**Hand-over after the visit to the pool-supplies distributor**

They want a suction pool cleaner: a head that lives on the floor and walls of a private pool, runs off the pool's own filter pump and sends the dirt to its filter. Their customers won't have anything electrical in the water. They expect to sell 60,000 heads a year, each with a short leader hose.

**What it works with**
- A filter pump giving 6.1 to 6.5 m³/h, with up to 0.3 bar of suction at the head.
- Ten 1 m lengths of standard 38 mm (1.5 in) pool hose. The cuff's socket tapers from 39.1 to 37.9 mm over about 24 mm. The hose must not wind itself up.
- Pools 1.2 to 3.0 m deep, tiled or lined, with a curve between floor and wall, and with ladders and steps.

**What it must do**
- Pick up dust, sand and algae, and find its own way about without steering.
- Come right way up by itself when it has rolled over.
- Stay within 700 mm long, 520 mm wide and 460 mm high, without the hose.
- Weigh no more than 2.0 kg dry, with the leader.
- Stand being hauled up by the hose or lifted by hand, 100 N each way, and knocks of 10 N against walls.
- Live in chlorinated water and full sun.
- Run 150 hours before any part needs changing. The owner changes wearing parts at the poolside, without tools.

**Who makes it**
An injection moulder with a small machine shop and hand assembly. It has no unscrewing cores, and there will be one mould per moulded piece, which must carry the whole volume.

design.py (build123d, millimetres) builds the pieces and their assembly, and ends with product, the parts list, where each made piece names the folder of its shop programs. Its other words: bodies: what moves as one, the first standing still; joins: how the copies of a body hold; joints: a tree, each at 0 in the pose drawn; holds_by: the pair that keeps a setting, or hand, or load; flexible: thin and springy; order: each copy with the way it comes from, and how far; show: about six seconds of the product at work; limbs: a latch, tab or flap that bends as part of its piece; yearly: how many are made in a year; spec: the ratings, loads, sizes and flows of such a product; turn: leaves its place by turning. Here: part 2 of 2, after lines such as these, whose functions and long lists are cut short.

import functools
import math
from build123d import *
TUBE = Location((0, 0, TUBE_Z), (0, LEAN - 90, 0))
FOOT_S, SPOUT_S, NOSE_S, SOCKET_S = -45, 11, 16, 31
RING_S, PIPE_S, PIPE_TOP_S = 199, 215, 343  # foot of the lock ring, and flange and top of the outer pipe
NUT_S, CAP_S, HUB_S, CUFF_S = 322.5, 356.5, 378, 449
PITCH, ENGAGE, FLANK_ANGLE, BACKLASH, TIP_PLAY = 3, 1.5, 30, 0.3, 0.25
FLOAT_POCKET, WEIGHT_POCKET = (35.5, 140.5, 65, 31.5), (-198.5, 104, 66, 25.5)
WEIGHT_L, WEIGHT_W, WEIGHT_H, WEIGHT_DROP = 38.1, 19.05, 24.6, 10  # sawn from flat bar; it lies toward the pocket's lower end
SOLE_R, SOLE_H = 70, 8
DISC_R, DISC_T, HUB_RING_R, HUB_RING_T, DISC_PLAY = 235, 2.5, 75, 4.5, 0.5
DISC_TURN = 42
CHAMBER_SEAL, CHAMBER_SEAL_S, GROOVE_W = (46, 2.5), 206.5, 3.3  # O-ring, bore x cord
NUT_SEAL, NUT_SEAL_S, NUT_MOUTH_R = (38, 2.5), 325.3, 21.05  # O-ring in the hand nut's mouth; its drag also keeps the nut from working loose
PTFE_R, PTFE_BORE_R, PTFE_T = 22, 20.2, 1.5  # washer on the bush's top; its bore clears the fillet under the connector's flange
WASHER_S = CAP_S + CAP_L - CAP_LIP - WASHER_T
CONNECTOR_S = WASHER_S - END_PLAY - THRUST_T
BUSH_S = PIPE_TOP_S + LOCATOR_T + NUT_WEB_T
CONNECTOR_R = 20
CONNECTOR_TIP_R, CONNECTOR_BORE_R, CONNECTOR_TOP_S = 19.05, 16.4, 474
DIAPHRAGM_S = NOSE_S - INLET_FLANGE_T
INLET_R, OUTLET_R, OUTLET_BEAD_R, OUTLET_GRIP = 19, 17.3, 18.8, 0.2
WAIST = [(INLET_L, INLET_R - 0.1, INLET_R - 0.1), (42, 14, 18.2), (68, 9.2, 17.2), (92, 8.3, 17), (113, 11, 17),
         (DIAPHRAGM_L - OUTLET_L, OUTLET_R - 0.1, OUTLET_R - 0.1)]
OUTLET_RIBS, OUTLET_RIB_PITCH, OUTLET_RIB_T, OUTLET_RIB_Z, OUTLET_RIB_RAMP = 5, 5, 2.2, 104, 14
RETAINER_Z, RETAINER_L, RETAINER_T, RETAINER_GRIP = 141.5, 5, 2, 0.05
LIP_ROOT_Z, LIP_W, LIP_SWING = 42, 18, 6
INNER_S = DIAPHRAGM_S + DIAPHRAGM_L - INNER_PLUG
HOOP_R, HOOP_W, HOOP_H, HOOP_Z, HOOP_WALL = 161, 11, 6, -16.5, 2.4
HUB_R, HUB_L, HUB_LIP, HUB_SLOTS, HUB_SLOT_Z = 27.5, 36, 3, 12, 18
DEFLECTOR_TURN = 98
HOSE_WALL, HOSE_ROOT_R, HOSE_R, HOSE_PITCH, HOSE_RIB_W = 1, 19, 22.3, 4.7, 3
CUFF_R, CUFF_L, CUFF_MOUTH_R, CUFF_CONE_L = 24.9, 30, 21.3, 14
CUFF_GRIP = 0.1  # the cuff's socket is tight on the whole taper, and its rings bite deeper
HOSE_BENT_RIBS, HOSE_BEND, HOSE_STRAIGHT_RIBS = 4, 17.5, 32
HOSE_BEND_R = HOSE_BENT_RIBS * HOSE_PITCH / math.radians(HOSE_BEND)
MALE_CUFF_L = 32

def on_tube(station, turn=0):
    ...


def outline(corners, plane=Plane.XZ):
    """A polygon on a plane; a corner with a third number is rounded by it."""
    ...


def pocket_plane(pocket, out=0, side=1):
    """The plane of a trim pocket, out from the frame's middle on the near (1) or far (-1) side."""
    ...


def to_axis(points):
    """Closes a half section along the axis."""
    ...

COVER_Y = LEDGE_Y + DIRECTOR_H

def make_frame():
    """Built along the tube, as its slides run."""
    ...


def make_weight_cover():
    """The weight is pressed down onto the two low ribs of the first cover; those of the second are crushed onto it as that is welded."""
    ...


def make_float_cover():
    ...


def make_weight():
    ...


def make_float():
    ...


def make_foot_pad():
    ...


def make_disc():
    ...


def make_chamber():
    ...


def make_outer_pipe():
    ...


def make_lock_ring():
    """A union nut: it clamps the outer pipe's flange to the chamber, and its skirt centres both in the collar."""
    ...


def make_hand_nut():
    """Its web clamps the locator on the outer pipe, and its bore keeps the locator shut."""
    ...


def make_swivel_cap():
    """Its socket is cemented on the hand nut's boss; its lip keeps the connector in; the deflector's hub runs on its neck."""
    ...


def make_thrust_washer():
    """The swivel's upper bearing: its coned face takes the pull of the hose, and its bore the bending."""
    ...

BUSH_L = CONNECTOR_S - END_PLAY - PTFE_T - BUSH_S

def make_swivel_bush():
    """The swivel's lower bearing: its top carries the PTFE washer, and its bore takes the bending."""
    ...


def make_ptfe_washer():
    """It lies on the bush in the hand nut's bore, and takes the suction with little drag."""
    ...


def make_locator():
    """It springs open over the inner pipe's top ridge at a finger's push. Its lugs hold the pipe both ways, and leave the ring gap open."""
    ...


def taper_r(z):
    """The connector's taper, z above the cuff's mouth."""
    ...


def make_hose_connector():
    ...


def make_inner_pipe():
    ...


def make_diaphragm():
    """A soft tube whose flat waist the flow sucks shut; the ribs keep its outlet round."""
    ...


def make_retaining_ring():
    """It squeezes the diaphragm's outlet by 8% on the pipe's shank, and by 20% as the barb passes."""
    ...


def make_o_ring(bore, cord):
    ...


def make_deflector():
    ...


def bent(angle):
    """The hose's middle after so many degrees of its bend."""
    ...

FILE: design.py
@functools.cache
def make_hose_form(inset, past=0):
    """The hose as a solid, inset from its outside; past lengthens both ends."""
    root, crest, w = HOSE_ROOT_R - inset, HOSE_R - inset, HOSE_RIB_W / 2 - inset
    end = HOSE_STRAIGHT_RIBS * HOSE_PITCH + 1
    with BuildPart(mode=Mode.PRIVATE) as rib:
        with BuildSketch(Plane.XZ):
            with BuildLine():
                Polyline((crest - w, w), (0, w), (0, -w), (crest - w, -w))
                ThreePointArc((crest - w, -w), (crest, 0), (crest - w, w))
            make_face()
        revolve(axis=Axis.Z)
    with BuildPart() as form:
        # female cuff: inside, a 38 mm socket with the connector's taper
        depth = CONNECTOR_TOP_S - CUFF_S + 0.5
        socket = [(taper_r(0) + 0.5, -past), (taper_r(0) + 0.4, 0), (taper_r(1.2) - CUFF_GRIP, 1.2), (taper_r(depth) - CUFF_GRIP, depth), (root, depth + 1)]
        barrel = [(CUFF_MOUTH_R, 0, 0.6), (CUFF_R, CUFF_CONE_L, 3), (CUFF_R, CUFF_L - 1.5, 3), (root, CUFF_L - 0.7)]
        revolve(outline(to_axis([*(socket if inset else barrel), (root, CUFF_L)])), Axis.Z)
        with BuildSketch(Plane.XY.offset(CUFF_L)):
            Circle(root)
        revolve(axis=Axis((HOSE_BEND_R, 0, CUFF_L), (0, 1, 0)), revolution_arc=HOSE_BEND)
        # straight run and the male cuff for the next 38 mm section
        tail = outline(to_axis([(root, 0), (root, end), (CONNECTOR_R - inset, end + 2), (CONNECTOR_TIP_R - inset, end + MALE_CUFF_L + past)]))
        revolve(bent(HOSE_BEND) * tail, bent(HOSE_BEND).z_axis)
        add([bent((k + 0.5) * HOSE_BEND / HOSE_BENT_RIBS) * rib.part for k in range(HOSE_BENT_RIBS)]
            + [bent(HOSE_BEND) * Pos(0, 0, (k + 0.5) * HOSE_PITCH) * rib.part for k in range(HOSE_STRAIGHT_RIBS)])
    return form.part


def make_leader_hose():
    with BuildPart() as hose:
        add(make_hose_form(0))
        add(make_hose_form(HOSE_WALL, 1), mode=Mode.SUBTRACT)
    return hose.part


if __name__ == "__main__":
    weight_cover, float_cover = make_weight_cover(), make_float_cover()
    assembly = Compound(children=[
        on_tube(0) * make_frame(),  # Frame-1
        pocket_plane(WEIGHT_POCKET).location * Pos(WEIGHT_DROP, 0, 0) * make_weight(),  # Weight-1
        pocket_plane(FLOAT_POCKET).location * make_float(),  # Float-1
        *[pocket_plane(WEIGHT_POCKET, COVER_Y, side).location * weight_cover for side in (1, -1)],  # Weight cover
        *[pocket_plane(FLOAT_POCKET, COVER_Y, side).location * float_cover for side in (1, -1)],  # Float cover
        Location() * make_foot_pad(),  # Foot pad-1
        Location((0, 0, 0), DISC_TURN) * make_disc(),  # Disc-1
        on_tube(NOSE_S) * make_chamber(),  # Chamber-1
        on_tube(PIPE_S) * make_outer_pipe(),  # Outer pipe-1
        on_tube(CHAMBER_SEAL_S) * make_o_ring(*CHAMBER_SEAL),  # Chamber seal-1
        on_tube(RING_S) * make_lock_ring(),  # Lock ring-1
        on_tube(DIAPHRAGM_S) * make_diaphragm(),  # Diaphragm-1
        on_tube(DIAPHRAGM_S + RETAINER_Z) * make_retaining_ring(),  # Retaining ring-1
        on_tube(INNER_S) * make_inner_pipe(),  # Inner pipe-1
        on_tube(NUT_S) * make_hand_nut(),  # Hand nut-1
        on_tube(NUT_SEAL_S) * make_o_ring(*NUT_SEAL),  # Hand nut seal-1
        on_tube(PIPE_TOP_S) * make_locator(),  # Locator-1
        on_tube(BUSH_S) * make_swivel_bush(),  # Swivel bush-1
        on_tube(BUSH_S + BUSH_L) * make_ptfe_washer(),  # PTFE washer-1
        on_tube(CONNECTOR_S) * make_hose_connector(),  # Hose connector-1
        on_tube(WASHER_S) * make_thrust_washer(),  # Thrust washer-1
        on_tube(CAP_S) * make_swivel_cap(),  # Swivel cap-1
        on_tube(HUB_S, DEFLECTOR_TURN) * make_deflector(),  # Deflector-1
        on_tube(CUFF_S) * make_leader_hose(),  # Leader hose-1
    ])


def spot(station, across=0):
    """A point on the tube's axis, or beside it toward the handle."""
    return list((TUBE * Pos(across, 0, station)).position)


def made(name, material, finish, **more):
    return {name: {"folder": name.lower().replace(" ", "_"), "material": material, "finish": finish, **more}}


def screwed(copy, travel, turns=5):
    """A step that brings a nut down the tube and screws it home."""
    return {"put": [copy], "path": [[turns * PITCH * v for v in UP_TUBE], [travel * v for v in UP_TUBE]], "lead": PITCH, "at": spot(0)}


UP_TUBE = list(TUBE.z_axis.direction)
DOWN_TUBE = [-v for v in UP_TUBE]
HOSE_END = on_tube(CUFF_S) * bent(HOSE_BEND) * Pos(0, 0, HOSE_STRAIGHT_RIBS * HOSE_PITCH + MALE_CUFF_L - 5)
BEATS = 6
NAVY, BLUE, WHITE = "#12308c plastic", "#0f4aa8 plastic", "#f4f4f2 plastic"

# There are no cables, boards or motors: the pool's filter pump drives the diaphragm through the hose.
product = {
    "name": "Suction pool cleaner, diaphragm type, 470 mm disc",
    "yearly": 60000,
    # All resins are UV-stabilised, and bear chlorinated water.
    "pieces": {
        **made("Frame", "ABS", NAVY),
        **made("Weight", "mild steel S235", "dark grey paint"),
        **made("Float", "foam", "white foam"),
        **made("Weight cover", "ABS", WHITE),
        **made("Float cover", "ABS", WHITE),
        **made("Foot pad", "TPU", "#eceff1 plastic"),
        **made("Disc", "TPU", "#24468f plastic"),
        **made("Chamber", "ABS", WHITE),
        **made("Outer pipe", "ABS", WHITE),
        **made("Lock ring", "ABS", NAVY),
        **made("Diaphragm", "silicone", "#d9d45a plastic"),
        **made("Retaining ring", "PP", WHITE),
        **made("Inner pipe", "PP", "#dfe3e6 plastic"),
        **made("Hand nut", "ABS", WHITE),
        **made("Locator", "PP", "#8a9099 plastic"),
        **made("Hose connector", "ABS", WHITE),
        **made("Swivel bush", "HDPE", "#8a9099 plastic"),
        **made("Thrust washer", "HDPE", "#8a9099 plastic"),
        **made("Swivel cap", "ABS", WHITE),
        **made("Deflector", "PP", NAVY),
        "Leader hose": {"bought": "corrugated pool cleaner leader hose, 38 mm cuffs, LDPE and EVA", "material": "LDPE", "finish": BLUE,
                        "grams": 55, "flexible": True},
        "Chamber seal": {"bought": "ORING %gx%g" % CHAMBER_SEAL, "material": "rubber EPDM"},
        "Hand nut seal": {"bought": "ORING %gx%g" % NUT_SEAL, "material": "rubber EPDM"},
        "PTFE washer": {"bought": "PTFE flat washer, %g x %g x %g mm, stamped from sheet" % (2 * PTFE_R, 2 * PTFE_BORE_R, PTFE_T),
                        "material": "PTFE", "finish": WHITE},
    },
    "bodies": {"head": ["Frame-1"], "disc": ["Disc-1"], "hose": ["Hose connector-1", "Leader hose-1"], "deflector": ["Deflector-1"]},
    "joins": [
        # ultrasonic seams, watertight all round, 5 mm under the horn
        *[[f"{kind} cover-{k}", "Frame-1", "weld"] for kind in ("Weight", "Float") for k in (1, 2)],
        ["Weight-1", "Frame-1", "press"],  # between eight crush ribs
        ["Swivel cap-1", "Hand nut-1", "glue"],  # a solvent-cemented taper socket, as on ABS pipe fittings
        ["Foot pad-1", "Frame-1", "snap"],  # the soft rim is stretched over the plate
        ["Chamber-1", "Frame-1", "snap"],  # a quarter-turn bayonet that latches for good
        ["Diaphragm-1", "Chamber-1", "press"],
        ["Diaphragm-1", "Inner pipe-1", "press"],  # stretched over a barb, with the retaining ring behind it
        ["Retaining ring-1", "Diaphragm-1", "press"],
        ["Locator-1", "Inner pipe-1", "snap"],
        ["Deflector-1", "Hose connector-1", "snap"],  # latched along the tube only: it stays free to spin
        ["Leader hose-1", "Hose connector-1", "press"],  # twisted onto the ringed taper
    ],
    # All three turn without end and have no drive: floor, hose and wall move them.
    "joints": [
        {"name": "disc", "type": "hinge", "on": "head", "moves": "disc", "at": [0, 0, SOLE_H + HUB_RING_T / 2], "axis": [0, 0, 1]},
        {"name": "swivel", "type": "hinge", "on": "head", "moves": "hose", "at": spot(CONNECTOR_S), "axis": UP_TUBE, "holds_by": "load"},
        {"name": "deflector", "type": "hinge", "on": "hose", "moves": "deflector", "at": spot(HUB_S + HUB_L - HUB_LIP / 2), "axis": UP_TUBE},
    ],
    # The whole waist flattens under the flow, from 12 mm open to nearly shut
    "limbs": [
        {"name": name, "of": "Diaphragm-1", "at": [side * WAIST[1][1], 0, LIP_ROOT_Z], "axis": [0, -side, 0], "range": [0, LIP_SWING],
         "box": [[min(0, side * INLET_R), -LIP_W / 2, LIP_ROOT_Z], [max(0, side * INLET_R), LIP_W / 2, OUTLET_RIB_Z - 1]]}
        for name, side in (("upper lip", 1), ("lower lip", -1))
    ],
    "order": [
        {"put": ["Frame-1"]},
        {"put": ["Weight cover-2", "Float cover-2"], "from": [0, 1, 0], "travel": 25},
        {"put": ["Weight-1", "Float-1"], "from": [0, -1, 0], "travel": 35},
        {"put": ["Weight cover-1", "Float cover-1"], "from": [0, -1, 0], "travel": 25},
        {"put": ["Chamber-1"], "from": UP_TUBE, "travel": 215, "turn": {"at": spot(NOSE_S), "axis": UP_TUBE, "angle": 90}},
        {"group": "pipe", "steps": [{"put": ["Outer pipe-1"]}, {"put": ["Chamber seal-1"], "from": DOWN_TUBE, "travel": 15}]},
        {"put": ["@pipe"], "from": UP_TUBE, "travel": 45},
        screwed("Lock ring-1", 140),
        {"put": ["Hand nut seal-1"], "from": UP_TUBE, "travel": 25},
        {"group": "valve", "steps": [{"put": ["Diaphragm-1"]}, {"put": ["Retaining ring-1"], "from": UP_TUBE, "travel": 15},
                                     {"put": ["Inner pipe-1"], "from": UP_TUBE, "travel": 25}]},
        {"put": ["@valve"], "from": DOWN_TUBE, "travel": 410},
        {"put": ["Locator-1"], "from": UP_TUBE, "travel": 25},
        {"group": "swivel", "steps": [{"put": ["Hand nut-1"]}, {"put": ["Swivel bush-1"], "from": UP_TUBE, "travel": 25},
                                      {"put": ["PTFE washer-1"], "from": UP_TUBE, "travel": 15},
                                      {"put": ["Hose connector-1"], "from": UP_TUBE, "travel": 20}, {"put": ["Thrust washer-1"], "from": UP_TUBE, "travel": 110},
                                      {"put": ["Swivel cap-1"], "from": UP_TUBE, "travel": 125}]},
        screwed("@swivel", 30),
        # pad and disc are stretched on, one side first, rather than pushed straight
        {"put": ["Foot pad-1"], "from": [0, 0, -1], "travel": 20},
        {"put": ["Disc-1"], "from": [0, 0, -1], "travel": 45},
        {"put": ["Deflector-1"], "from": UP_TUBE, "travel": 120},
        {"put": ["Leader hose-1"], "from": UP_TUBE, "travel": 35},
    ],
    "show": [
        {"move": {"upper lip": LIP_SWING * (k % 2), "lower lip": LIP_SWING * (k % 2), "disc": 30 * ((k + 1) // 2), "deflector": 45 * k,
                  "swivel": 360 * k / (2 * BEATS)}, "seconds": 3 / BEATS, "steady": True}
        for k in range(1, 2 * BEATS + 1)
    ],
    "spec": {
        "grams": 1750,
        "size": [None, 2 * DISC_R, None],
        # The 0.3 bar is suction, not pressure. Water comes in by the pad's slots and ports; the closed passage starts at the diaphragm
        "flows": [{"of": "water", "bar": 0.3, "in": spot(NOSE_S + 2), "out": list(HOSE_END.position), "bore": 12}],
        "loads": [{"on": "Hose connector-1", "newtons": 100, "way": UP_TUBE, "at": spot(CUFF_S)},  # the head is hauled up by its hose
                  {"on": "Leader hose-1", "newtons": 100, "way": UP_TUBE, "at": spot(CUFF_S + CUFF_L / 2)},
                  {"on": "Frame-1", "newtons": 100, "way": [0, 0, 1], "at": [-40, 0, 180]},  # it is pulled off the floor by its handle
                  {"on": "Deflector-1", "newtons": 10, "way": [1, 0, 0], "at": spot(HUB_S + HOOP_Z, -HOOP_R)}],  # it runs into a wall
    },
}
